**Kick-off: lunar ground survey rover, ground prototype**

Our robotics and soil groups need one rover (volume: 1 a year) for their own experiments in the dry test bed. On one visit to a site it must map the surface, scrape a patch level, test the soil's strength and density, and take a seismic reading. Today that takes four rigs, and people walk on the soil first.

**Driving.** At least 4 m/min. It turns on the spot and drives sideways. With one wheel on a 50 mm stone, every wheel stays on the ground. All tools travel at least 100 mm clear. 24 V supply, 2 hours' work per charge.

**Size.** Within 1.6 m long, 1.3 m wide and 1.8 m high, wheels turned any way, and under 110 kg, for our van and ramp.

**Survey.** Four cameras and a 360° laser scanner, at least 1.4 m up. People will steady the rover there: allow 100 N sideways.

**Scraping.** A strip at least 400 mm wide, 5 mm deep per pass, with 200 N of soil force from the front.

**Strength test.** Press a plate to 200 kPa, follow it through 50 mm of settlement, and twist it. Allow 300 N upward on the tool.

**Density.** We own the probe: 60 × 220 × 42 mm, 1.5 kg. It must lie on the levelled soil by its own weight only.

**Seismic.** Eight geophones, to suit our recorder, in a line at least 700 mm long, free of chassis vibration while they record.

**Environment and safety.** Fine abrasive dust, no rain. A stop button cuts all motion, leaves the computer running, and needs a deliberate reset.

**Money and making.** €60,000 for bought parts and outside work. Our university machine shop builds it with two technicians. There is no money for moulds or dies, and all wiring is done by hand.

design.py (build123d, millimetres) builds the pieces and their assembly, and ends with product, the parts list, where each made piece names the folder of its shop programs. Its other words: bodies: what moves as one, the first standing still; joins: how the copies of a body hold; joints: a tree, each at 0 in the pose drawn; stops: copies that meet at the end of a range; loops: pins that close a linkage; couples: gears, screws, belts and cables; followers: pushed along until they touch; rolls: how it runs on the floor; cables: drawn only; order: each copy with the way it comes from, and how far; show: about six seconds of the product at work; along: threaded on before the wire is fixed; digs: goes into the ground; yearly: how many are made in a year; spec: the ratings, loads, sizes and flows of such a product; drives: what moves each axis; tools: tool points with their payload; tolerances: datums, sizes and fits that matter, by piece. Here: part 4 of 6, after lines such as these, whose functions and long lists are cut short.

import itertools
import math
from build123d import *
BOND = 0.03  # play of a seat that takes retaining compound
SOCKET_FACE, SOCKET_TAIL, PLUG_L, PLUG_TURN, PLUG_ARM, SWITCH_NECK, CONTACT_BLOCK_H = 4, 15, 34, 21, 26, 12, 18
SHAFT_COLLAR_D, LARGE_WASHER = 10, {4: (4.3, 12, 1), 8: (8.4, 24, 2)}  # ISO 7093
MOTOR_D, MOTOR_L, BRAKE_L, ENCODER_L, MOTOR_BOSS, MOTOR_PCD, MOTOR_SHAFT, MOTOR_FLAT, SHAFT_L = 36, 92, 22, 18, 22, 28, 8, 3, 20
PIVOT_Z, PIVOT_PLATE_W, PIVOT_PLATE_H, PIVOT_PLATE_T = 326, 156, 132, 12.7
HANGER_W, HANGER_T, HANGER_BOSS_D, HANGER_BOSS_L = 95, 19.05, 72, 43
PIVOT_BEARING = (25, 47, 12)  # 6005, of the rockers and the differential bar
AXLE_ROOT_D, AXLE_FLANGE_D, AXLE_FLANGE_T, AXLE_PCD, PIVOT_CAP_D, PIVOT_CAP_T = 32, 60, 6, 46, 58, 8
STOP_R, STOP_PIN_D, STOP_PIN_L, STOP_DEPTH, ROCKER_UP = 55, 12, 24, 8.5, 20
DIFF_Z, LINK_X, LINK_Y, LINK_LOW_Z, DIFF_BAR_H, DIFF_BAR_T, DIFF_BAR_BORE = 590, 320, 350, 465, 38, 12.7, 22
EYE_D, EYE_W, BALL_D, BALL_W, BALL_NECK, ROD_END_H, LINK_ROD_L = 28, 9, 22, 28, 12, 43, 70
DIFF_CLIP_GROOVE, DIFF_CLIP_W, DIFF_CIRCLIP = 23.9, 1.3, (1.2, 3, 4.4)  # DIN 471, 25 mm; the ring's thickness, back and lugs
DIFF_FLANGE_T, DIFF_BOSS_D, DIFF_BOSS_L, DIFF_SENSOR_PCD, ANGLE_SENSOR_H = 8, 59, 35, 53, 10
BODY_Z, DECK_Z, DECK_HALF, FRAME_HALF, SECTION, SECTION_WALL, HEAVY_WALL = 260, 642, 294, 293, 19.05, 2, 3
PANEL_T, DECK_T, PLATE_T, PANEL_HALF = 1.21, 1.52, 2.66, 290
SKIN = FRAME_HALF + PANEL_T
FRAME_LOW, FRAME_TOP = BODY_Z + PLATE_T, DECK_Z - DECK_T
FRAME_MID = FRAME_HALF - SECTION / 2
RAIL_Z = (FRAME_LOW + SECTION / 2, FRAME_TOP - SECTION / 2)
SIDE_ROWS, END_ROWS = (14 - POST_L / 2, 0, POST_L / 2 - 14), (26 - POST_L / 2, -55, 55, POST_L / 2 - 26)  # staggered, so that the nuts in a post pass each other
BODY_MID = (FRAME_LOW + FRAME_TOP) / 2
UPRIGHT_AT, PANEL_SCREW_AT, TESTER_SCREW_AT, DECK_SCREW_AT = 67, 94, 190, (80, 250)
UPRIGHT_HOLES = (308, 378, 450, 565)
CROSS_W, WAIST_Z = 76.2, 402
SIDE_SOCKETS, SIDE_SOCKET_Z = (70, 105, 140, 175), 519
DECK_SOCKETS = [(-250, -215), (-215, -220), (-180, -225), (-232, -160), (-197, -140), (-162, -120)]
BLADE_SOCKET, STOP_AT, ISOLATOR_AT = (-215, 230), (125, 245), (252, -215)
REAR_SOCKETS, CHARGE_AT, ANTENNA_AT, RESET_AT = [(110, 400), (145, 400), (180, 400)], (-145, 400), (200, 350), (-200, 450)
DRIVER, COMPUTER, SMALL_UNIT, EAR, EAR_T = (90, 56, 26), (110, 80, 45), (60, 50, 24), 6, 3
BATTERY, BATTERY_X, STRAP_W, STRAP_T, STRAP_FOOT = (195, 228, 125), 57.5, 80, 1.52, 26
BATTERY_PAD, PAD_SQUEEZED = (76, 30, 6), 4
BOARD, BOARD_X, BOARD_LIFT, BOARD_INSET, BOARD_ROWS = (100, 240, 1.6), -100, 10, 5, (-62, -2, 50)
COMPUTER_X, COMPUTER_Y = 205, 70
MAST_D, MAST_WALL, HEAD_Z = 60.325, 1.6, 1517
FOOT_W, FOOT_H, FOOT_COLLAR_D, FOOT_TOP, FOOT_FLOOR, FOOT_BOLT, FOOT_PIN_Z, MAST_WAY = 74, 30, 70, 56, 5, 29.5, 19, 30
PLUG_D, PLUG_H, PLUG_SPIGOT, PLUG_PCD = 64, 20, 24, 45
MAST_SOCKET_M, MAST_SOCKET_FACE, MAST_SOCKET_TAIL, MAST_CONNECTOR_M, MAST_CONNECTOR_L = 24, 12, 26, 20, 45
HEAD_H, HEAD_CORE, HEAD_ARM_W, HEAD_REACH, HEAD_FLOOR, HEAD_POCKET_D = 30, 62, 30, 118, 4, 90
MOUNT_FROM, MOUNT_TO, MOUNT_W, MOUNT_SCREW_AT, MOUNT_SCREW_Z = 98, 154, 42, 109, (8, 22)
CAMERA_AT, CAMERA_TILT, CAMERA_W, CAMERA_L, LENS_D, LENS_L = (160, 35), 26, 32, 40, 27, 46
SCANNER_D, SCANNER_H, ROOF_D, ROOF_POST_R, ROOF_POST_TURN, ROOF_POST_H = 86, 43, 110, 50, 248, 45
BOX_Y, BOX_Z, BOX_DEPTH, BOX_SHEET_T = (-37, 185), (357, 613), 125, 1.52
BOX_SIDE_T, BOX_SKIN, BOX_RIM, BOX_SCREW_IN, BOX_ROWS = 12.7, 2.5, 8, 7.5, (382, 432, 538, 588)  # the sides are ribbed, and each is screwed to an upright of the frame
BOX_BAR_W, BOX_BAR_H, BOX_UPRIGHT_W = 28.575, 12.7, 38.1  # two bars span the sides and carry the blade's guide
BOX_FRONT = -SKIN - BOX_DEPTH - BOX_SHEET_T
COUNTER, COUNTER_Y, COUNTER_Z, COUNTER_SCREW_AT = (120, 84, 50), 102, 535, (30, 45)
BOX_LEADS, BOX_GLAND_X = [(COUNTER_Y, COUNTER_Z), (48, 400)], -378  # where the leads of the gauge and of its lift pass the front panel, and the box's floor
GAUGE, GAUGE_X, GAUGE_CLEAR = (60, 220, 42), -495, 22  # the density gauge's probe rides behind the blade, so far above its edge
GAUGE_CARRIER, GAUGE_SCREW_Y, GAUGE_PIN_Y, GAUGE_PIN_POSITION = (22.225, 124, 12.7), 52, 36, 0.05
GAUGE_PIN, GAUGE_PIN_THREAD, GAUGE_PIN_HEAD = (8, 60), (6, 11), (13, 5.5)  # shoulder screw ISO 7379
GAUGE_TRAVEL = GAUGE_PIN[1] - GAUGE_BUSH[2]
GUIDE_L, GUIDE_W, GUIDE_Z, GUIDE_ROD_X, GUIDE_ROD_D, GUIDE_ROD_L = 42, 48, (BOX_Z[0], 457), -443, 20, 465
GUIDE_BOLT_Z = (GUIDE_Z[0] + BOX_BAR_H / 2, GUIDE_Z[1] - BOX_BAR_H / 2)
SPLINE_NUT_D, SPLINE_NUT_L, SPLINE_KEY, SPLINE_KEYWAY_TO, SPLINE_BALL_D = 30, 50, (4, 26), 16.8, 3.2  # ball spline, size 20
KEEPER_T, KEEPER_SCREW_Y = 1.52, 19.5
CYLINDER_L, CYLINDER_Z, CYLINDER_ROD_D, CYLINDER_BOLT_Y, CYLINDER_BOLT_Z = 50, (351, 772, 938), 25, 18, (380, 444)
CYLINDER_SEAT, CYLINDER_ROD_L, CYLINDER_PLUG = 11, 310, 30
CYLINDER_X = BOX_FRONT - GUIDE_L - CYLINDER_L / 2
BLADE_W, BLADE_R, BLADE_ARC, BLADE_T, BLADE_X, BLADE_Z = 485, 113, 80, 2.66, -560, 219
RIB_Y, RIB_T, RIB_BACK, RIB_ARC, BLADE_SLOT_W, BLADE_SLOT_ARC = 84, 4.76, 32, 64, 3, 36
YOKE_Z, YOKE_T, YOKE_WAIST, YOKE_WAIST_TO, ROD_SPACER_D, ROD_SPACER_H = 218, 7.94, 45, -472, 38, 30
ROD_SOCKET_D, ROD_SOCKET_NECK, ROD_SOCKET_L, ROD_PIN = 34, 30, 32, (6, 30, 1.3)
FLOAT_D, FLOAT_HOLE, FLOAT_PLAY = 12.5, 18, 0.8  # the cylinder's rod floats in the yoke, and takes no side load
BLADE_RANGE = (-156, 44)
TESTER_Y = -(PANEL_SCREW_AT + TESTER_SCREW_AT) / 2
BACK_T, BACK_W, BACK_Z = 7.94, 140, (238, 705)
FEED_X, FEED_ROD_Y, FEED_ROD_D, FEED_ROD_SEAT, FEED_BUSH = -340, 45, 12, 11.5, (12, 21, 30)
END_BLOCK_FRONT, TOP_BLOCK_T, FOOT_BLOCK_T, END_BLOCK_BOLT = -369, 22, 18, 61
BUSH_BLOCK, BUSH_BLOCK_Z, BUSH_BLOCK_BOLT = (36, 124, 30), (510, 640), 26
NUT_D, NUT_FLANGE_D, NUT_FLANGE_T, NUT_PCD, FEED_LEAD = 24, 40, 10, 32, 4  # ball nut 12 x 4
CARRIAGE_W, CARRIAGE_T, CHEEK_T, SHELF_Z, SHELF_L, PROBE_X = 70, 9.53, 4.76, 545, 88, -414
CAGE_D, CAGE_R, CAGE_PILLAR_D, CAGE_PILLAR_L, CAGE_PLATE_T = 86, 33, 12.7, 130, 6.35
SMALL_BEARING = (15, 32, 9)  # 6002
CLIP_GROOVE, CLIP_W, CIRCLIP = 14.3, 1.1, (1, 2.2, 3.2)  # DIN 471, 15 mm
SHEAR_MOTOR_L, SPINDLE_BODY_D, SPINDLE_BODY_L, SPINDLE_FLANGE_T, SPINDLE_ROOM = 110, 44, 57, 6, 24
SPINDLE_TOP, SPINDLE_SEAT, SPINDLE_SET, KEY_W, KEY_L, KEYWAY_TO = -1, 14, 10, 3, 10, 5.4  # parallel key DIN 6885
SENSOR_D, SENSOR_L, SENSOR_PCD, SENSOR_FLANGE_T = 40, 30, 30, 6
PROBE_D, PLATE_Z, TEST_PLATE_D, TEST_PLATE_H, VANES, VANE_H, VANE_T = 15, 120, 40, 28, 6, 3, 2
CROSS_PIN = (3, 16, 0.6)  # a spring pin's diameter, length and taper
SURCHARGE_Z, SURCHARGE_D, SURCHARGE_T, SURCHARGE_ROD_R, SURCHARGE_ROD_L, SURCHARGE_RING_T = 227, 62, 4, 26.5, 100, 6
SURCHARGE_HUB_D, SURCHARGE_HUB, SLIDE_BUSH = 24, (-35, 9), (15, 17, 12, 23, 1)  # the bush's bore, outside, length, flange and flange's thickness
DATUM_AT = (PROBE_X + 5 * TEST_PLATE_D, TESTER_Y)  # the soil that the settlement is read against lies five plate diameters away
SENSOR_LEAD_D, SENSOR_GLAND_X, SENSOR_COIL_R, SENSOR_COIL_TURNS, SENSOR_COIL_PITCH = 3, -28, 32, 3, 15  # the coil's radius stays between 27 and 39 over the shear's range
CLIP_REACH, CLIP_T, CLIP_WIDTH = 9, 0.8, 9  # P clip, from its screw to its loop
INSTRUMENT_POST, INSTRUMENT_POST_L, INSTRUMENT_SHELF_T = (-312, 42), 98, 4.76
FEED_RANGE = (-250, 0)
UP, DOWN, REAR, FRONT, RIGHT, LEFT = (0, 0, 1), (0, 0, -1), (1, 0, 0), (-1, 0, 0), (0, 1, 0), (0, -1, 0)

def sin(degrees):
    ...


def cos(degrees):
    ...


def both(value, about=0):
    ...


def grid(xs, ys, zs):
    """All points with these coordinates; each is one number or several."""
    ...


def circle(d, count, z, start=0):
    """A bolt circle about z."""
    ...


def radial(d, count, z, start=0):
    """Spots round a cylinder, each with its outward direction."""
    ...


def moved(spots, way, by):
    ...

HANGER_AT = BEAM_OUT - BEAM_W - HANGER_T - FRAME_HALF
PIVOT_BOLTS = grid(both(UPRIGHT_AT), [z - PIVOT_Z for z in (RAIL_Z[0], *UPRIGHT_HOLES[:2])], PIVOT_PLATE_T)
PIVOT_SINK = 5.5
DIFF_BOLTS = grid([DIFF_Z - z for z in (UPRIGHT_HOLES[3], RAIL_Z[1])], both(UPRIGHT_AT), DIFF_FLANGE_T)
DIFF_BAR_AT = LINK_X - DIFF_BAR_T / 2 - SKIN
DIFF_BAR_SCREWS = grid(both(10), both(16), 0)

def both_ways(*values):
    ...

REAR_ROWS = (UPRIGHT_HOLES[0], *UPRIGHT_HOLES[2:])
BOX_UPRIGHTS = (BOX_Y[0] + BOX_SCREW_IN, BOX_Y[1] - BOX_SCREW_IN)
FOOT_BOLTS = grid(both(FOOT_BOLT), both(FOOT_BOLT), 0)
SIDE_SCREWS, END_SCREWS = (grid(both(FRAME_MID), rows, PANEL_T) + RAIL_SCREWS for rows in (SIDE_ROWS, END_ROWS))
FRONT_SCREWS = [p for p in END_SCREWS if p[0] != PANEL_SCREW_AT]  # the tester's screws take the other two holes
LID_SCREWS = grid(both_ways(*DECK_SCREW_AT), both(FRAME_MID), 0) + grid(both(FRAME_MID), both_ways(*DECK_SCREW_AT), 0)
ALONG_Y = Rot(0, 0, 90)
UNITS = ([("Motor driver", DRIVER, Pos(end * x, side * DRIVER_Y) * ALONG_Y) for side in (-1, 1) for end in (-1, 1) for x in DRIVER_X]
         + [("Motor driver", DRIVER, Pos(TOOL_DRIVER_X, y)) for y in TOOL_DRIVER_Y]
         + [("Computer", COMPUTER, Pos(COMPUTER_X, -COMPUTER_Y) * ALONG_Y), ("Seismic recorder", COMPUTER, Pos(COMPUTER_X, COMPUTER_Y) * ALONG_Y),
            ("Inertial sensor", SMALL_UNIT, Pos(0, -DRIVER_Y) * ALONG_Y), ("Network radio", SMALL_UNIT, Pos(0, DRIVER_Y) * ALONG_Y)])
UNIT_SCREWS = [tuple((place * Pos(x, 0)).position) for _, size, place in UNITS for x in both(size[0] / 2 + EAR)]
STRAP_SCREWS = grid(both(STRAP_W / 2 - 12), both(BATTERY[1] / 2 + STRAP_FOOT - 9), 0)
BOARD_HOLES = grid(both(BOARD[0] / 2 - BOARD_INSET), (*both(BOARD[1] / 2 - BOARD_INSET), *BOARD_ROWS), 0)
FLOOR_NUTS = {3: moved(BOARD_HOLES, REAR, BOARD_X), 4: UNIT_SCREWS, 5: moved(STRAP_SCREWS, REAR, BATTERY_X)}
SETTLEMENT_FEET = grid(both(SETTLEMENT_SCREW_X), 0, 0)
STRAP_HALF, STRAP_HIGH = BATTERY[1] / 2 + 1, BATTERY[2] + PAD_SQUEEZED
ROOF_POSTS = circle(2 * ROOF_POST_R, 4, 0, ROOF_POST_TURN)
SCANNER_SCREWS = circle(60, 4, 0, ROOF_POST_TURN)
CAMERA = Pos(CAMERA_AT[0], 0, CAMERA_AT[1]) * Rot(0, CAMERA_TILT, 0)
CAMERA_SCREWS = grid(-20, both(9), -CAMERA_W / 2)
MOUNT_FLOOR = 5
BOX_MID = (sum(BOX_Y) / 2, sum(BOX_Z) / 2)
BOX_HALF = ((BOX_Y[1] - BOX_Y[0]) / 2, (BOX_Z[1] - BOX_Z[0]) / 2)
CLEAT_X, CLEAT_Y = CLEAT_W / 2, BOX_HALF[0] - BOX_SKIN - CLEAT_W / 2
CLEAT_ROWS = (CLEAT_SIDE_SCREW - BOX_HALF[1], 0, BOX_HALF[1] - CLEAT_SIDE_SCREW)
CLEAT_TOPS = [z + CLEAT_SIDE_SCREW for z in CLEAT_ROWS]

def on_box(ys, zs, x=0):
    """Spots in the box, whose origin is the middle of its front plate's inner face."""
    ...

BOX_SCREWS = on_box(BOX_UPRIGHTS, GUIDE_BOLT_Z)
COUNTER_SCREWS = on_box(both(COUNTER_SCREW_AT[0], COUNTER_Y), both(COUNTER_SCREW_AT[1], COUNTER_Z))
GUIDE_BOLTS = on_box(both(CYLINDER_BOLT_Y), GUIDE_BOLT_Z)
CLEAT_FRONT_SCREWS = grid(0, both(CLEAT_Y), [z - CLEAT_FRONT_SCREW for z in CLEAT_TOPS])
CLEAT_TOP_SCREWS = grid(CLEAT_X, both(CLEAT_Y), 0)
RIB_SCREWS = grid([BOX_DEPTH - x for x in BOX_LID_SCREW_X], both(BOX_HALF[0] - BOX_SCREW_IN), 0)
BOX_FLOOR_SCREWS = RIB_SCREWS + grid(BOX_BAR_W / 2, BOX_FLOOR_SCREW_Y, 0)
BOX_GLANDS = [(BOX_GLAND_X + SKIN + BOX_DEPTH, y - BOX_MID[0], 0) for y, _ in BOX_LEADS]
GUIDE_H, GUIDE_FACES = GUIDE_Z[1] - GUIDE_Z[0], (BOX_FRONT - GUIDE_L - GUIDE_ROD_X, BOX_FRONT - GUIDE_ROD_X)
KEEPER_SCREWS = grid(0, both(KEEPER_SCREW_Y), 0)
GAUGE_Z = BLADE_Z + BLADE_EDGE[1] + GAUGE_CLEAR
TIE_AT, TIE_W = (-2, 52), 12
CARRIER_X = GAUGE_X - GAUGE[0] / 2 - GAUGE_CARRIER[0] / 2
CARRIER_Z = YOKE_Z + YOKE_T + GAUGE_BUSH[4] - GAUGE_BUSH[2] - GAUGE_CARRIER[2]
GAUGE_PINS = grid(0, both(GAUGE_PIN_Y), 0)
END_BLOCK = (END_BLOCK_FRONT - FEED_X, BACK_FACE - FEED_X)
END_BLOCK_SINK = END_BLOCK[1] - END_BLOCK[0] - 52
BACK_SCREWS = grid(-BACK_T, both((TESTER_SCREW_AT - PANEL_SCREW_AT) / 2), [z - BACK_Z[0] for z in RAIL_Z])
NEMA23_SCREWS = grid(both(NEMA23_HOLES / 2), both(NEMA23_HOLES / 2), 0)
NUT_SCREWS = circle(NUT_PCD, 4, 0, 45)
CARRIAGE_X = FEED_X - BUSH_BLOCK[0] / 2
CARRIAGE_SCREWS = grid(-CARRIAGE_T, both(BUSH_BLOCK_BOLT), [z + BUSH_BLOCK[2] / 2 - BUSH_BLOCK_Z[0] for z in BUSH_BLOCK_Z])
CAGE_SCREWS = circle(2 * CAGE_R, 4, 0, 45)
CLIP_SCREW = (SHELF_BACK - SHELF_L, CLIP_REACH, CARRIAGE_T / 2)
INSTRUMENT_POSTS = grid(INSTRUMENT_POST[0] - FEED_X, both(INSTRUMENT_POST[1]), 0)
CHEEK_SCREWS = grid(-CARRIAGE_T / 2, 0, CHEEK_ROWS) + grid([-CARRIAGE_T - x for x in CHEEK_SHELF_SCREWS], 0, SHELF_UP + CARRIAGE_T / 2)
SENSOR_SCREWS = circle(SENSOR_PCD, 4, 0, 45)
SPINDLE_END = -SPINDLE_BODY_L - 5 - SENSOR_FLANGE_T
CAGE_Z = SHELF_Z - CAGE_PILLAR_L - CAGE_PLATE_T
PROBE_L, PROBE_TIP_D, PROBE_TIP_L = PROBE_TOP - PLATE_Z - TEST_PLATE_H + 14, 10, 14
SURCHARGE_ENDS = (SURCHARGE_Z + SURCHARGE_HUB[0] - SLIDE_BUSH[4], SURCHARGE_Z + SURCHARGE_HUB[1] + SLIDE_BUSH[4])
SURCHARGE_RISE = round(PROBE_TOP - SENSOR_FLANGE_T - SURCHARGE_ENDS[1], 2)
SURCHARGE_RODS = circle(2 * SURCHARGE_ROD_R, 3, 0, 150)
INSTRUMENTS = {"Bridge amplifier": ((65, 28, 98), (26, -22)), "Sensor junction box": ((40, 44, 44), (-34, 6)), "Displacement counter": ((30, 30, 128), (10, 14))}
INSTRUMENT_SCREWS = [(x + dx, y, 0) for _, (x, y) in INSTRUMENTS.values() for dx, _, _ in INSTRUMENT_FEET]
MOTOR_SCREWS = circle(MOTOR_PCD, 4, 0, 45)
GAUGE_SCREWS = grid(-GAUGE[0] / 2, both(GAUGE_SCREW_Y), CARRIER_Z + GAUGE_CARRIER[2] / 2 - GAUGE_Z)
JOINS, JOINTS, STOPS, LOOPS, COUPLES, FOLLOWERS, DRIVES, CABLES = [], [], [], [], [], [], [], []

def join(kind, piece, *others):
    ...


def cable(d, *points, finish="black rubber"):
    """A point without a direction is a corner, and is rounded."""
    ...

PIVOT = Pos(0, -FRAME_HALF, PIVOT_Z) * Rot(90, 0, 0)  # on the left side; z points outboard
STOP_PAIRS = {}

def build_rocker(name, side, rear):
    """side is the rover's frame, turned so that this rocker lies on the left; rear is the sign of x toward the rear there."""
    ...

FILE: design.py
def build_frame(rover):
    corners = [Rot(0, 0, turn) * Pos(end * FRAME_MID, -FRAME_MID, BODY_MID) * Rot(0, end * 90, 0) for turn in (0, 180) for end in (1, -1)]
    posts, tops, nuts, face = [rover.put("Frame post", corners[0])], [], [], -SECTION / 2
    side = (both(UPRIGHT_AT), UPRIGHT_HOLES[:2], both(UPRIGHT_AT), ())  # where the uprights stand, their rows of nuts, and further nuts in the lower and the upper rail
    walls = {0: side, 3: ([-y for y in BOX_UPRIGHTS], BOX_ROWS, [TESTER_SCREW_AT], [TESTER_SCREW_AT]), 2: side, 1: (both(UPRIGHT_AT), REAR_ROWS, (), both(UPRIGHT_AT))}
    for k, (uprights, rows, *further) in walls.items():
        wall = rover.at(Rot(0, 0, 90 * k) * Pos(0, -FRAME_MID, 0))
        rails = [wall.put("Frame rail", Pos(0, 0, RAIL_Z[0]) * Rot(0, 180, 0), LEFT), wall.put("Frame rail", Pos(0, 0, RAIL_Z[1]), LEFT)]
        tops.append(rails[1])
        if k % 2:
            piece, deep = ("Box upright", BOX_UPRIGHT_W) if k == 3 else ("Frame upright", SECTION)
            inner, ends = wall.several(piece, [Pos(u, face + deep / 2, BODY_MID) * Rot(0, -90, 0) for u in uprights], LEFT), rails[:]
        else:
            inner = wall.several("Pivot post", [Pos(u, 0, (RAIL_Z[0] + WAIST_Z) / 2) * Rot(0, -90, 0) for u in uprights], LEFT)
            rails.append(wall.put("Waist rail", Pos(0, 0, WAIST_Z), LEFT))
            ends = rails[::2]
        posts.append(posts[0] if len(posts) == 4 else rover.put("Frame post", corners[len(posts)], UP, 400))
        for upright, u in zip(inner, uprights):
            join("weld", upright, *ends)
            nuts.append((wall, upright, grid(u, face, rows), LEFT))
        for post, u in zip(posts[-2:], (FRAME_MID, -FRAME_MID)):
            join("weld", post, *rails)
            nuts.append((wall, post, grid(u, face, [BODY_MID + z for z in (END_ROWS if k % 2 else SIDE_ROWS)]), LEFT))
        for rail, z, more, way in zip(rails, RAIL_Z, further, (DOWN, UP)):
            nuts += [(wall, rail, grid([*both(PANEL_SCREW_AT), *more], face, z), LEFT), (wall, rail, moved(grid(both_ways(*DECK_SCREW_AT), 0, z), way, SECTION / 2), way)]
    bearer = rover.put("Mast bearer", Pos(0, 0, RAIL_Z[1]) * ALONG_Y)
    join("weld", bearer, *tops[::2])
    nuts.append((rover, bearer, moved(FOOT_BOLTS, UP, FRAME_TOP), UP))
    for wall, member, spots, way in nuts:
        join("crimp", member, *wall.screws("Rivet nut", spots, way, 20))
    sockets(rover, [(0, 0, FRAME_TOP)], SECTION, "Mast socket", "Mast socket nut")


def sockets(bench, spots, thickness, piece="Panel socket", nut="Socket nut"):
    """Fittings that go through a panel from above and are held by a nut."""
    bench.several(piece, [Pos(p) for p in spots])
    bench.several(nut, [Pos(p) * Pos(0, 0, -thickness) * Rot(180, 0, 0) for p in spots], DOWN)


def wall_frame(k):
    """The outer face of a wall of the body's frame; x runs along it, y up."""
    return Rot(0, 0, 90 * k) * Pos(0, -FRAME_HALF, BODY_MID) * Rot(90, 0, 0)


def on_panel(spots):
    return [(u, z - BODY_MID, PANEL_T) for u, z in spots]


MOTOR_PLUGS, ENCODER_PLUGS = (on_panel([(x, SIDE_SOCKET_Z) for x in both_ways(*SIDE_SOCKETS[k::2])]) for k in (0, 1))


def build_panels(rover):
    for k, piece, label in ((0, "Side panel", "left"), (2, "Side panel", "right"), (3, "Front panel", "front"), (1, "Rear panel", "rear")):
        wall = rover.at(wall_frame(k))
        panel = wall.aside()
        panel.put(piece)
        if piece == "Side panel":
            sockets(panel, MOTOR_PLUGS, PANEL_T, "Power socket")
            sockets(panel, ENCODER_PLUGS, PANEL_T)
        elif piece == "Rear panel":
            sockets(panel, on_panel(REAR_SOCKETS), PANEL_T)
            sockets(panel, on_panel([CHARGE_AT]), PANEL_T, "Power socket")
            sockets(panel, on_panel([ANTENNA_AT]), PANEL_T, "Antenna")
            sockets(panel, on_panel([RESET_AT]), PANEL_T, "Reset button", "Switch nut")
            panel.put("Reset button contacts", Pos(on_panel([RESET_AT])[0]), DOWN)
        else:
            sockets(panel, on_panel([(-y, z) for y, z in BOX_LEADS]), PANEL_T, "Cable gland", "Gland nut")
        wall.mount(label + " panel", panel)
        wall.screws("Button screw M5x12", {"front": FRONT_SCREWS, "rear": END_SCREWS}.get(label, SIDE_SCREWS), UP)


def build_deck(rover):
    """The deck is the body's lid: it goes on when all is wired, and it and the mast come off from above."""
    deck = rover.aside(Pos(0, 0, DECK_Z))
    deck.put("Deck", Pos(0, 0, -DECK_T))
    sockets(deck, [(*DECK_SOCKETS[0], 0)], DECK_T, "Power socket")
    sockets(deck, [(*p, 0) for p in (*DECK_SOCKETS[1:], BLADE_SOCKET)], DECK_T)
    for piece, spot in (("Stop button", STOP_AT), ("Isolator", ISOLATOR_AT)):
        sockets(deck, [(*spot, 0)], DECK_T, piece, "Switch nut")
        deck.put(piece + " contacts", Pos(spot), DOWN)
    rover.mount("deck", deck)
    rover.steps[-1] = {"put": ["@deck"], "path": [[0, 0, 60], [40, 0, 0], [0, 0, 250]]}  # it passes under the tester's shelf
    rover.screws("Button screw M5x12", moved(LID_SCREWS, UP, DECK_Z), UP)


def build_floor(rover):
    bench = rover.aside(Pos(0, 0, FRAME_LOW))
    floor = bench.put("Floor", Pos(0, 0, -PLATE_T))
    for m, spots in FLOOR_NUTS.items():
        join("press", floor, *bench.screws(f"Clinch nut M{m}", moved(spots, DOWN, PLATE_T), DOWN))
    for piece, _, place in UNITS:
        bench.put(piece, place)
    bench.screws("Cap screw M4x8", moved(UNIT_SCREWS, UP, EAR_T), UP)
    # The plate's settlement is the feed's travel less the rover's own rise, which this sensor reads on soil that the plate does not move;
    # the inertial sensor gives the pitch between the two places, and the tester's own spring is calibrated on a slab
    datum = bench.at(Pos(DATUM_AT))
    datum.put("Settlement sensor")
    datum.screws("Cap screw M3x8", moved(SETTLEMENT_FEET, DOWN, PLATE_T), DOWN)
    board = bench.at(Pos(BOARD_X, 0, 0))
    board.screws("Standoff M3x10", BOARD_HOLES, UP)
    board.put("Power board", Pos(0, 0, BOARD_LIFT))
    board.screws("Cap screw M3x8", moved(BOARD_HOLES, UP, BOARD_LIFT + BOARD[2]), UP)
    battery = bench.at(Pos(BATTERY_X, 0, 0))
    battery.put("Battery", travel=140)
    strap = battery.aside()
    join("glue", strap.put("Battery strap"), *strap.several("Battery pad", [Pos(0, y, STRAP_HIGH) for y in both(STRAP_HALF - BATTERY_PAD[1] / 2 - 4)], DOWN, 140))
    battery.mount("battery strap", strap, UP, 140)
    battery.screws("Cap screw M5x8", moved(STRAP_SCREWS, UP, STRAP_T), UP, 140)
    rover.mount("floor", bench, DOWN, 160)
    rover.screws("Button screw M5x12", moved(LID_SCREWS, UP, BODY_Z), DOWN)


def build_mast(rover):
    foot = rover.at(Pos(0, 0, DECK_Z))
    rover.put("Mast connector", Pos(0, 0, FRAME_TOP + MAST_SOCKET_FACE))  # on the leads' spare length, which then goes up into the mast
    socket = foot.put("Mast foot")
    foot.screws("Cap screw M5x45", moved(FOOT_BOLTS, UP, FOOT_H), UP)
    above, below = FRAME_TOP + MAST_SOCKET_FACE + MAST_CONNECTOR_L, FRAME_TOP - MAST_SOCKET_TAIL
    join("glue", foot.put("Mast", Pos(0, 0, FOOT_FLOOR)), socket)  # bonded, and pinned by four screws
    for spot, way in radial(FOOT_W, 4, FOOT_PIN_Z):
        foot.screws("Button screw M4x10", [spot], way, 30)
    head = rover.at(Pos(0, 0, HEAD_Z))
    head.put("Mast plug", Pos(0, 0, -PLUG_H))
    for spot, way in radial(MAST_D, 4, -PLUG_H - PLUG_SPIGOT / 2):
        head.screws("Button screw M4x10", [spot], way, 30)
    head.put("Head frame")
    head.screws("Cap screw M5x12", circle(PLUG_PCD, 4, HEAD_FLOOR, 45), UP)
    for k in range(4):
        arm = head.at(Rot(0, 0, 90 * k))
        camera = arm.aside()
        camera.put("Camera mount")
        camera.put("Camera", CAMERA)
        camera.at(CAMERA).screws("Cap screw M3x8", moved(CAMERA_SCREWS, DOWN, MOUNT_FLOOR), DOWN)
        arm.mount(f"camera {k + 1}", camera, REAR)
        for way in (LEFT, RIGHT):
            arm.screws("Button screw M4x16", moved(grid(MOUNT_SCREW_AT, 0, MOUNT_SCREW_Z), way, MOUNT_W / 2), way, 30)
        x, y, _ = arm.point((7.5, 0, 0))
        port = (COMPUTER_X + 2 * x, -COMPUTER_Y + 2 * y)
        cable(3.5, arm.at(CAMERA).spot((-CAMERA_L, 0, 0)), arm.at(CAMERA).spot((-CAMERA_L - 32, 0, 0)), arm.spot((80, 0, 14)), arm.spot((7.5, 0, 14)), rover.spot((x, y, above)))
        cable(3.5, rover.spot((x, y, below)), rover.spot((x, y, 570)), rover.spot((*port, 450)), rover.spot((*port, FRAME_LOW + COMPUTER[2])))
    head.screws("Standoff M4x45", moved(ROOF_POSTS, UP, HEAD_H), UP)
    roof = head.aside(Pos(0, 0, HEAD_H + ROOF_POST_H))
    roof.put("Scanner roof")
    roof.put("Laser scanner", Pos(0, 0, PLATE_T))
    roof.screws("Button screw M4x10", SCANNER_SCREWS, DOWN)
    head.mount("scanner", roof)
    head.screws("Button screw M4x10", moved(ROOF_POSTS, UP, HEAD_H + ROOF_POST_H + PLATE_T), UP)
    cable(5, roof.spot((0, 0, PLATE_T)), rover.spot((0, 0, above)))
    cable(5, rover.spot((0, 0, below)), rover.spot((0, 0, 570)), rover.spot((COMPUTER_X, -COMPUTER_Y, 450)), rover.spot((COMPUTER_X, -COMPUTER_Y, FRAME_LOW + COMPUTER[2])))


def link_length(swing, tilt):
    """Between a link's two balls, with its rocker swung rear end up and the bar's end on that side tilted up."""
    up = LINK_LOW_Z - PIVOT_Z
    low = (LINK_X * cos(swing) - up * sin(swing), LINK_Y, PIVOT_Z + LINK_X * sin(swing) + up * cos(swing))
    return math.dist(low, (LINK_X, LINK_Y * cos(tilt), DIFF_Z + LINK_Y * sin(tilt)))


def root(function, low, high):
    for _ in range(40):
        middle = (low + high) / 2
        low, high = (middle, high) if function(middle) * function(low) > 0 else (low, middle)
    return round(low, 2)


LINK_L = DIFF_Z - LINK_LOW_Z
BAR_TILT = root(lambda tilt: link_length(ROCKER_UP, tilt) - LINK_L, 0, 30)
ROCKER_DOWN = root(lambda swing: link_length(swing, -BAR_TILT) - LINK_L, -30, 0)  # where the other rocker meets its stop


def build_suspension(rover):
    for name, turn in (("left", 0), ("right", 180)):
        side = rover.at(Rot(0, 0, turn))
        pivot = side.at(PIVOT)
        plate_group = pivot.aside()
        holder = plate_group.put("Pivot plate")
        plate_group.put("Stub axle", way=DOWN)
        plate_group.screws("Cap screw M5x16", circle(AXLE_PCD, 4, -AXLE_FLANGE_T, 45), DOWN)
        pin = plate_group.put("Stop pin", Pos(0, STOP_R, 0))
        join("press", pin, holder)
        pivot.mount(name + " pivot", plate_group)
        pivot.screws("Cap screw M5x20", moved(PIVOT_BOLTS, DOWN, PIVOT_SINK), UP)
        pivot.mount(name + " rocker", build_rocker(name, side, 1 if turn == 0 else -1), UP, 120)
        STOP_PAIRS[name].append(pin)
        pivot.put("Pivot cap", Pos(0, 0, HANGER_AT + HANGER_BOSS_L))
        pivot.screws("Button screw M8x20", [(0, 0, HANGER_AT + HANGER_BOSS_L + PIVOT_CAP_T)], UP)
        for piece, spots in (("Power plug", MOTOR_PLUGS), ("Straight plug", ENCODER_PLUGS)):
            side.at(wall_frame(0)).screws(piece, moved(spots, UP, SOCKET_FACE), UP)
        rover.joint(name + " rocker", "hinge", name + " rocker", pivot.point((0, 0, HANGER_AT + HANGER_BOSS_L / 2)), LEFT, range=[ROCKER_DOWN, ROCKER_UP])
    for name, other in itertools.permutations(STOP_PAIRS):
        STOPS.append({"joint": name + " rocker", "at": ROCKER_UP, "between": STOP_PAIRS[name]})
        STOPS.append({"joint": name + " rocker", "at": ROCKER_DOWN, "between": STOP_PAIRS[other]})

    seat_bench, bar = rover.at(Pos(SKIN, 0, DIFF_Z) * Rot(0, 90, 0)), "differential bar"
    bench = seat_bench.aside()
    housing = bench.put("Differential housing")
    for z, way in ((DIFF_FLANGE_T - PIVOT_BEARING[2], UP), (-DIFF_BOSS_L, DOWN)):
        join("press", housing, bench.bearing(6005, Pos(0, 0, z), way, bar, "body")[1])
    shaft = bench.put("Differential shaft", body=bar)
    bench.put("Differential circlip", Pos(0, 0, -DIFF_BOSS_L - DIFF_CIRCLIP[0]), DOWN, body=bar)
    join("glue", bench.put("Sensor magnet", Pos(0, 0, -DIFF_BOSS_L - 5), DOWN, body=bar), shaft)
    bench.put("Angle sensor", Pos(0, 0, -DIFF_BOSS_L) * Rot(180, 0, 0), DOWN)
    bench.screws("Cap screw M3x16", circle(DIFF_SENSOR_PCD, 2, -DIFF_BOSS_L - ANGLE_SENSOR_H), DOWN)
    seat_bench.mount("differential pivot", bench)
    seat_bench.screws("Cap screw M5x20", DIFF_BOLTS, UP)
    arm = seat_bench.at(Pos(0, 0, DIFF_BAR_AT), bar)
    arm.put("Differential bar")
    arm.screws("Cap screw M5x20", moved(DIFF_BAR_SCREWS, UP, DIFF_BAR_T), UP)
    seat_bench.joint(bar, "hinge", bar, range=[-BAR_TILT, BAR_TILT])
    cable(3.5, bench.spot((0, 0, -DIFF_BOSS_L - ANGLE_SENSOR_H)), rover.spot((COMPUTER_X + 20, 0, DIFF_Z)), rover.spot((COMPUTER_X + 25, -COMPUTER_Y + 40, 400)),
          rover.spot((COMPUTER_X + 25, -COMPUTER_Y + 40, FRAME_LOW + COMPUTER[2])))

    for name, outboard in (("left", LEFT), ("right", RIGHT)):
        middle = rover.at(Pos(LINK_X, outboard[1] * LINK_Y, LINK_LOW_Z + LINK_L / 2))
        link = middle.aside(body=name + " link")
        link.put("Link rod", Pos(0, 0, LINK_ROD_L / 2))
        for turn, carrier in ((0, bar), (180, name + " rocker")):
            end = link.at(Rot(0, turn, 0))
            end.put("Link nut", Pos(0, 0, LINK_L / 2 - ROD_END_H - 5))
            end.step([end.copy("Rod end", Pos(0, 0, LINK_L / 2)), end.copy("Rod end ball", Pos(0, 0, LINK_L / 2), carrier)])
        middle.mount(name + " link", link, outboard)
        for z, carrier, bolt in ((LINK_L / 2, bar, "Cap screw M8x45"), (-LINK_L / 2, name + " rocker", "Cap screw M8x40")):
            middle.at(body=carrier).screws(bolt, moved([(0, 0, z)], outboard, BALL_W / 2), outboard)
        middle.at(body=bar).joint(name + " link", "ball", name + " link", (0, 0, LINK_L / 2), UP, range={"tilt": [-32, 32], "lean": [-32, 32], "turn": [-10, 10]})
        LOOPS.append({"type": "ball", "between": [name + " link", name + " rocker"], "at": middle.point((0, 0, -LINK_L / 2)), "axis": list(RIGHT)})


def build_box(rover):
    """The blade's load goes from the guide block through two bars into the ribs of both sides, and from these into the frame's uprights."""
    box, (w, h) = rover.at(Pos(BOX_FRONT + BOX_SHEET_T, *BOX_MID)), BOX_HALF
    for inward in (RIGHT, LEFT):
        box.put("Box side", Location(Plane((BOX_DEPTH, -inward[1] * w, 0), FRONT, inward)), FRONT)
    box.screws("Cap screw M5x20", on_box(BOX_UPRIGHTS, BOX_ROWS, BOX_DEPTH - BOX_RIM), FRONT, 140)
    front = box.aside()
    front.put("Box plate")
    front.put("Gauge counter", Pos(on_box(COUNTER_Y, COUNTER_Z)[0]) * Rot(0, 90, 0), REAR)
    front.screws("Button screw M4x10", moved(COUNTER_SCREWS, FRONT, BOX_SHEET_T), FRONT)
    front.several("Box cleat", [Pos(p) for p in grid(CLEAT_X, both(CLEAT_Y), CLEAT_TOPS)], REAR)
    front.screws("Button screw M3x6", moved(CLEAT_FRONT_SCREWS, FRONT, BOX_SHEET_T), FRONT)
    front.several("Box bar", [Pos(p) for p in on_box(BOX_MID[0], GUIDE_BOLT_Z)], REAR)
    guide = rover.aside(Pos(GUIDE_ROD_X, 0, GUIDE_Z[0]))
    guide.put("Guide block")
    for z in (0, SPLINE_NUT_L):
        guide.put("Spline nut", Pos(0, 0, z), travel=120)
    for z, heads, way in ((-KEEPER_T, -KEEPER_T, DOWN), (GUIDE_H, GUIDE_H + KEEPER_T, UP)):
        guide.put("Nut keeper", Pos(0, 0, z), way)
        guide.screws("Button screw M3x6", moved(KEEPER_SCREWS, UP, heads), way)
    front.mount("blade guide", guide, FRONT)
    front.screws("Cap screw M6x40", moved(GUIDE_BOLTS, REAR, BOX_BAR_W), REAR)
    box.mount("box front", front, FRONT, 140)
    box.screws("Button screw M6x45", moved(BOX_SCREWS, FRONT, BOX_SHEET_T), FRONT)
    for way in (LEFT, RIGHT):
        box.screws("Button screw M3x6", moved(grid(CLEAT_X, 0, CLEAT_ROWS), way, w), way, 20)
    floor = box.aside(Pos(0, 0, -h - PANEL_T))
    floor.put("Box floor")
    floor.screws("Cable gland", BOX_GLANDS, DOWN)
    floor.screws("Gland nut", moved(BOX_GLANDS, UP, PANEL_T), UP)
    box.mount("box floor", floor, DOWN)
    box.steps[-1] = {"put": ["@box floor"], "path": [[0, 0, -30], [-10, 0, 0], [0, 0, -100]]}  # it passes a screw of the front panel
    box.screws("Button screw M4x10", moved(BOX_FLOOR_SCREWS, DOWN, h + PANEL_T), DOWN)
    box.put("Box cover", Pos(0, 0, h), FRONT, 140)
    box.screws("Button screw M4x10", moved(RIB_SCREWS, UP, h + PANEL_T), UP)
    box.screws("Button screw M3x6", moved(CLEAT_TOP_SCREWS, UP, h + PANEL_T), UP)


def rod_end_washer(rod):
    """What a small cylinder lifts its load by."""
    washer, = rod.screws("Large washer M4", [(0, 0, 0)], DOWN)
    rod.screws("Cap screw M4x8", [(0, 0, -LARGE_WASHER[4][2])], DOWN)
    return washer


def build_gauge(moving, yoke):
    """The gauge hangs on the end of its lift's rod, above the edge. To measure, the rod goes down until the gauge lies on the soil. About 0.16 kg of carrier and screws still rides on it, until a spring carries them."""
    top = moving.at(Pos(CARRIER_X, 0, YOKE_Z + YOKE_T))
    bushes = top.screws("Gauge bush", GAUGE_PINS, UP)
    join("press", yoke, *bushes)
    rod = moving.at(Pos(CARRIER_X, 0, CARRIER_Z), "gauge rod")
    by = top.step([top.copy("Gauge lift"), rod.copy("Gauge lift rod")])
    slide = moving.aside(body="gauge")
    slide.put("Density gauge", Pos(GAUGE_X, 0, GAUGE_Z))
    carrier = slide.put("Gauge carrier", Pos(CARRIER_X, 0, CARRIER_Z), FRONT)
    slide.screws("Cap screw M5x30", moved(GAUGE_SCREWS, (GAUGE_X - GAUGE_CARRIER[0], 0, GAUGE_Z), 1), FRONT)
    moving.mount("gauge", slide, DOWN)
    pins = rod.at(body="gauge").screws("Shoulder screw", moved(GAUGE_PINS, UP, GAUGE_CARRIER[2] + GAUGE_PIN[1]), UP)
    washer = rod_end_washer(rod)
    top.joint("gauge lift", "slide", "gauge rod", range=[-GAUGE_TRAVEL, 0])
    top.joint("gauge float", "slide", "gauge", range=[-GAUGE_TRAVEL, 0])
    STOPS.extend([{"joint": "gauge float", "at": 0, "between": [carrier, bushes[0]]}, {"joint": "gauge float", "at": -GAUGE_TRAVEL, "between": [pins[0], bushes[0]]}])
    FOLLOWERS.append({"joint": "gauge float", "between": [carrier, washer], "toward": -1})
    DRIVES.append({"joint": "gauge lift", "by": by, "rated": 50, "peak": 70, "speed": 8, "brake": True})


def build_blade(rover):
    column, spacer_z, washer_z = rover.at(Pos(CYLINDER_X, 0, 0)), YOKE_Z + YOKE_T + FLOAT_PLAY, YOKE_Z - LARGE_WASHER[8][2]
    by = column.step([column.copy("Blade cylinder"), column.copy("Blade cylinder rod", Pos(0, 0, spacer_z + ROD_SPACER_H), "blade")], FRONT)
    column.screws("Cap screw M5x20", grid(CYLINDER_L / 2 - CYLINDER_SEAT, both(CYLINDER_BOLT_Y), CYLINDER_BOLT_Z), FRONT, 120)
    moving = rover.at(body="blade")
    moving.put("Blade guide rod", Pos(GUIDE_ROD_X, 0, YOKE_Z - ROD_SOCKET_L), DOWN, 480)
    moving.put("Rod spacer", Pos(CYLINDER_X, 0, spacer_z), DOWN)
    weldment = moving.aside(Pos(BLADE_X, 0, BLADE_Z))
    face = weldment.put("Blade")
    ribs = weldment.several("Blade rib", [Pos(0, y, 0) for y in both(RIB_Y)], REAR)
    yoke = weldment.put("Blade yoke", Pos(CYLINDER_X - BLADE_X, 0, YOKE_Z - BLADE_Z), REAR)
    for piece in (face, yoke, weldment.put("Blade tie", Pos(TIE_AT[0], 0, TIE_AT[1]), REAR)):
        join("weld", piece, *ribs)
    socket = weldment.put("Rod socket", Pos(GUIDE_ROD_X - BLADE_X, 0, YOKE_Z - BLADE_Z), DOWN)
    join("weld", socket, yoke)
    moving.mount("blade", weldment, DOWN, 160)
    join("press", moving.put("Rod pin", Pos(GUIDE_ROD_X, -ROD_PIN[1] / 2, YOKE_Z - ROD_SOCKET_L / 2) * Rot(90, 0, 0), LEFT), socket)
    moving.put("Large washer M8", Pos(CYLINDER_X, 0, washer_z), DOWN)
    moving.screws("Button screw M8x55", [(CYLINDER_X, 0, washer_z)], DOWN)
    column.joint("blade lift", "slide", "blade", (0, 0, CYLINDER_Z[0]), range=list(BLADE_RANGE))
    DRIVES.append({"joint": "blade lift", "by": by, "rated": 300, "peak": 500, "speed": 10, "brake": True})
    build_gauge(moving, yoke)

def build_probe(base):
    """The spindle with its sensor and shaft; z is 0 under the cage plate."""
    bench, sensor_end = base.aside(), SPINDLE_END - SENSOR_L
    bench.put("Spindle")
    bench.put("Force sensor", Pos(0, 0, SPINDLE_END), DOWN)
    bench.screws("Cap screw M3x12", moved(SENSOR_SCREWS, UP, SPINDLE_END + SENSOR_FLANGE_T), UP)
    shaft = bench.put("Probe shaft", Pos(0, 0, sensor_end), DOWN)
    bench.screws("Cap screw M3x12", moved(SENSOR_SCREWS, UP, sensor_end - SENSOR_FLANGE_T), DOWN, 200)
    return bench, shaft


def build_probe_tip(low, shaft):
    """The ring lies on the soil round the plate and rides up the shaft as the plate sinks; the feed ends the test at 60, before the ring reaches its stop."""
    surcharge = low.aside(Pos(0, 0, SURCHARGE_Z), "surcharge")
    surcharge.put("Surcharge ring", Pos(0, 0, -SURCHARGE_ROD_L - SURCHARGE_RING_T))
    surcharge.screws("Standoff M3x100", moved(SURCHARGE_RODS, DOWN, SURCHARGE_ROD_L), UP)
    slide = surcharge.aside()
    disc = slide.put("Surcharge disc")
    bushes = [slide.screws("Slide bush", [(0, 0, z)], way)[0] for z, way in zip(SURCHARGE_HUB, (DOWN, UP))]
    join("press", disc, *bushes)
    surcharge.mount("surcharge slide", slide)
    surcharge.screws("Countersunk screw M3x8", moved(SURCHARGE_RODS, UP, SURCHARGE_T), UP)
    low.mount("surcharge", surcharge, DOWN, 140)
    clip = low.put("Circlip", Pos(0, 0, SURCHARGE_ENDS[0] - CLIP_W + 0.1), DOWN, 120)
    test_plate = low.put("Test plate", Pos(0, 0, PLATE_Z), DOWN)
    join("press", low.put("Cross pin", Pos(CROSS_PIN[1] / 2, 0, PLATE_Z + TEST_PLATE_H - PROBE_TIP_L / 2) * Rot(0, 90, 0), REAR), test_plate)
    # The shaft also turns in the bushes, and so the ring takes no torque; only the slide is listed
    low.joint("surcharge", "slide", "surcharge", (0, 0, SURCHARGE_Z), range=[0, SURCHARGE_RISE], holds_by="load")
    STOPS.extend([{"joint": "surcharge", "at": 0, "between": [bushes[0], clip]}, {"joint": "surcharge", "at": SURCHARGE_RISE, "between": [bushes[1], shaft]}])


def build_tester(rover):
    back = rover.at(Pos(-SKIN, TESTER_Y, BACK_Z[0]))
    back.put("Tester back", way=FRONT)
    back.screws("Cap screw M5x20", BACK_SCREWS, FRONT)

    feed = rover.at(Pos(FEED_X, TESTER_Y, 0))
    slide, top_z = feed.aside(), BACK_Z[1] - TOP_BLOCK_T
    top = slide.put("Tester top block", Pos(0, 0, top_z))
    motor_face = Pos(0, 0, BACK_Z[1])
    case, screw, _ = slide.step([slide.copy("Feed motor", motor_face), slide.copy("Feed screw", motor_face, "feed screw"), slide.copy("Feed brake", motor_face)], UP, 480)
    slide.screws("Cap screw M4x12", moved(NEMA23_SCREWS, UP, BACK_Z[1] + 5), UP, 110)
    slide.screws("Shelf pillar", moved(INSTRUMENT_POSTS, UP, BACK_Z[1]), UP, 120)
    slide.screws("Cap screw M4x30", moved(INSTRUMENT_POSTS, UP, top_z), DOWN)
    rod_z = BACK_Z[0] + FOOT_BLOCK_T - FEED_ROD_SEAT
    rods = slide.several("Feed rod", [Pos(0, y, rod_z) for y in both(FEED_ROD_Y)], DOWN)
    join("press", top, *rods)
    for z in BUSH_BLOCK_Z[::-1]:
        runner = slide.aside(Pos(0, 0, z), "carriage")
        join("glue", runner.put("Bush block"), *runner.several("Ball bush", [Pos(0, y, 0) for y in both(FEED_ROD_Y)], DOWN))
        if z == BUSH_BLOCK_Z[1]:
            nut = runner.put("Ball nut", way=DOWN)
            runner.screws("Cap screw M4x16", moved(NUT_SCREWS, DOWN, NUT_FLANGE_T), DOWN)
        slide.mount(f"bush block {z}", runner, DOWN, 460)
    foot = slide.aside(Pos(0, 0, BACK_Z[0]))
    join("press", foot.put("Tester foot block"), foot.put("Flanged bush", Pos(0, 0, FOOT_BLOCK_T)))
    slide.mount("tester foot", foot, DOWN)
    feed.mount("tester slide", slide, FRONT)
    feed.screws("Cap screw M5x60", grid(END_BLOCK[0] + END_BLOCK_SINK, both(END_BLOCK_BOLT), (BACK_Z[0] + FOOT_BLOCK_T / 2, top_z + TOP_BLOCK_T / 2)), FRONT, 120)

    carriage = rover.at(Pos(CARRIAGE_X, TESTER_Y, BUSH_BLOCK_Z[0]), "carriage")
    carriage.put("Carriage plate", way=FRONT)
    carriage.screws("Cap screw M5x20", CARRIAGE_SCREWS, FRONT)
    axis = rover.at(Pos(PROBE_X, TESTER_Y, CAGE_Z), "carriage")
    cage = axis.aside()
    cage.put("Cage plate")
    by = cage.step([cage.copy("Shear motor", Pos(0, 0, CAGE_PLATE_T)), cage.copy("Shear motor shaft", Pos(0, 0, CAGE_PLATE_T), "probe")])
    cage.screws("Cap screw M3x12", MOTOR_SCREWS, DOWN)
    head = cage.aside()
    housing = head.put("Spindle housing")
    _, lower = head.bearing(6002, Pos(0, 0, -SPINDLE_BODY_L), DOWN, "probe", "carriage")
    head.put("Spindle spacer", Pos(0, 0, SMALL_BEARING[2] - SPINDLE_BODY_L), body="probe")
    _, upper = head.bearing(6002, Pos(0, 0, -SPINDLE_ROOM - SMALL_BEARING[2]), UP, "probe", "carriage")
    join("press", housing, lower, upper)
    probe, shaft = build_probe(head.at(body="probe"))
    head.mount("probe", probe, DOWN)
    head.put("Circlip", Pos(0, 0, -SPINDLE_ROOM), body="probe")
    cage.mount("spindle", head, DOWN)
    cage.at(body="probe").screws("Set screw M3x5", [(0, -(MOTOR_SHAFT - BOND) / 2 - 5, -SPINDLE_SET)], LEFT)  # takes up the key's play
    cage.several("Cage pillar", [Pos(p) for p in moved(CAGE_SCREWS, UP, CAGE_PLATE_T)], UP, 140)
    cage.screws("Cap screw M4x20", moved(CAGE_SCREWS, DOWN, SPINDLE_FLANGE_T), DOWN, 300)
    build_probe_tip(cage.at(Pos(0, 0, -CAGE_Z), "probe"), shaft)
    cage.screws("Long cable gland", [(SENSOR_GLAND_X, 0, CAGE_PLATE_T)], UP, 140)  # its thread lines the housing's flange too
    cage.put("Carriage shelf", Pos(0, 0, SHELF_Z - CAGE_Z))
    cage.screws("Cap screw M4x20", moved(CAGE_SCREWS, UP, SHELF_Z - CAGE_Z + CARRIAGE_T), UP)
    clip = cage.at(Location(Plane(moved([CLIP_SCREW], UP, SHELF_Z - CAGE_Z)[0], UP, FRONT)))
    clip.put("Cable clip")
    clip.screws("Cap screw M4x8", [(0, 0, 2 * CLIP_T)], UP)
    axis.mount("shear head", cage, FRONT, 120)
    for way in (LEFT, RIGHT):
        carriage.put("Carriage cheek", Pos(0, way[1] * (CARRIAGE_W + CHEEK_T) / 2, 0), FRONT, 120)
        carriage.screws("Cap screw M4x12", moved(CHEEK_SCREWS, way, CARRIAGE_W / 2 + CHEEK_T), way, 25)

    shelf = feed.aside(Pos(0, 0, BACK_Z[1] + INSTRUMENT_POST_L))
    shelf.put("Instrument shelf")
    for piece, (_, spot) in INSTRUMENTS.items():
        shelf.put(piece, Pos(*spot, INSTRUMENT_SHELF_T), travel=140)
    shelf.screws("Cap screw M3x10", INSTRUMENT_SCREWS, DOWN)
    feed.mount("instruments", shelf)
    feed.screws("Cap screw M4x12", moved(INSTRUMENT_POSTS, UP, BACK_Z[1] + INSTRUMENT_POST_L + INSTRUMENT_SHELF_T), UP, 140)

    feed.joint("tester feed", "slide", "carriage", (0, 0, BUSH_BLOCK_Z[1]), range=list(FEED_RANGE))
    feed.joint("feed screw", "hinge", "feed screw", (0, 0, BACK_Z[1]))
    axis.joint("tester shear", "hinge", "probe", range=[-180, 180])
    COUPLES.append({"follows": "feed screw", "drive": "tester feed", "ratio": -360 / FEED_LEAD, "between": [screw, nut], "unit": True})
    DRIVES.append({"joint": "tester feed", "by": [case, screw], "rated": 400, "peak": 500, "speed": 10, "brake": True})
    DRIVES.append({"joint": "tester shear", "by": by, "rated": 5, "peak": 8, "speed": 12})


HANGING = {}
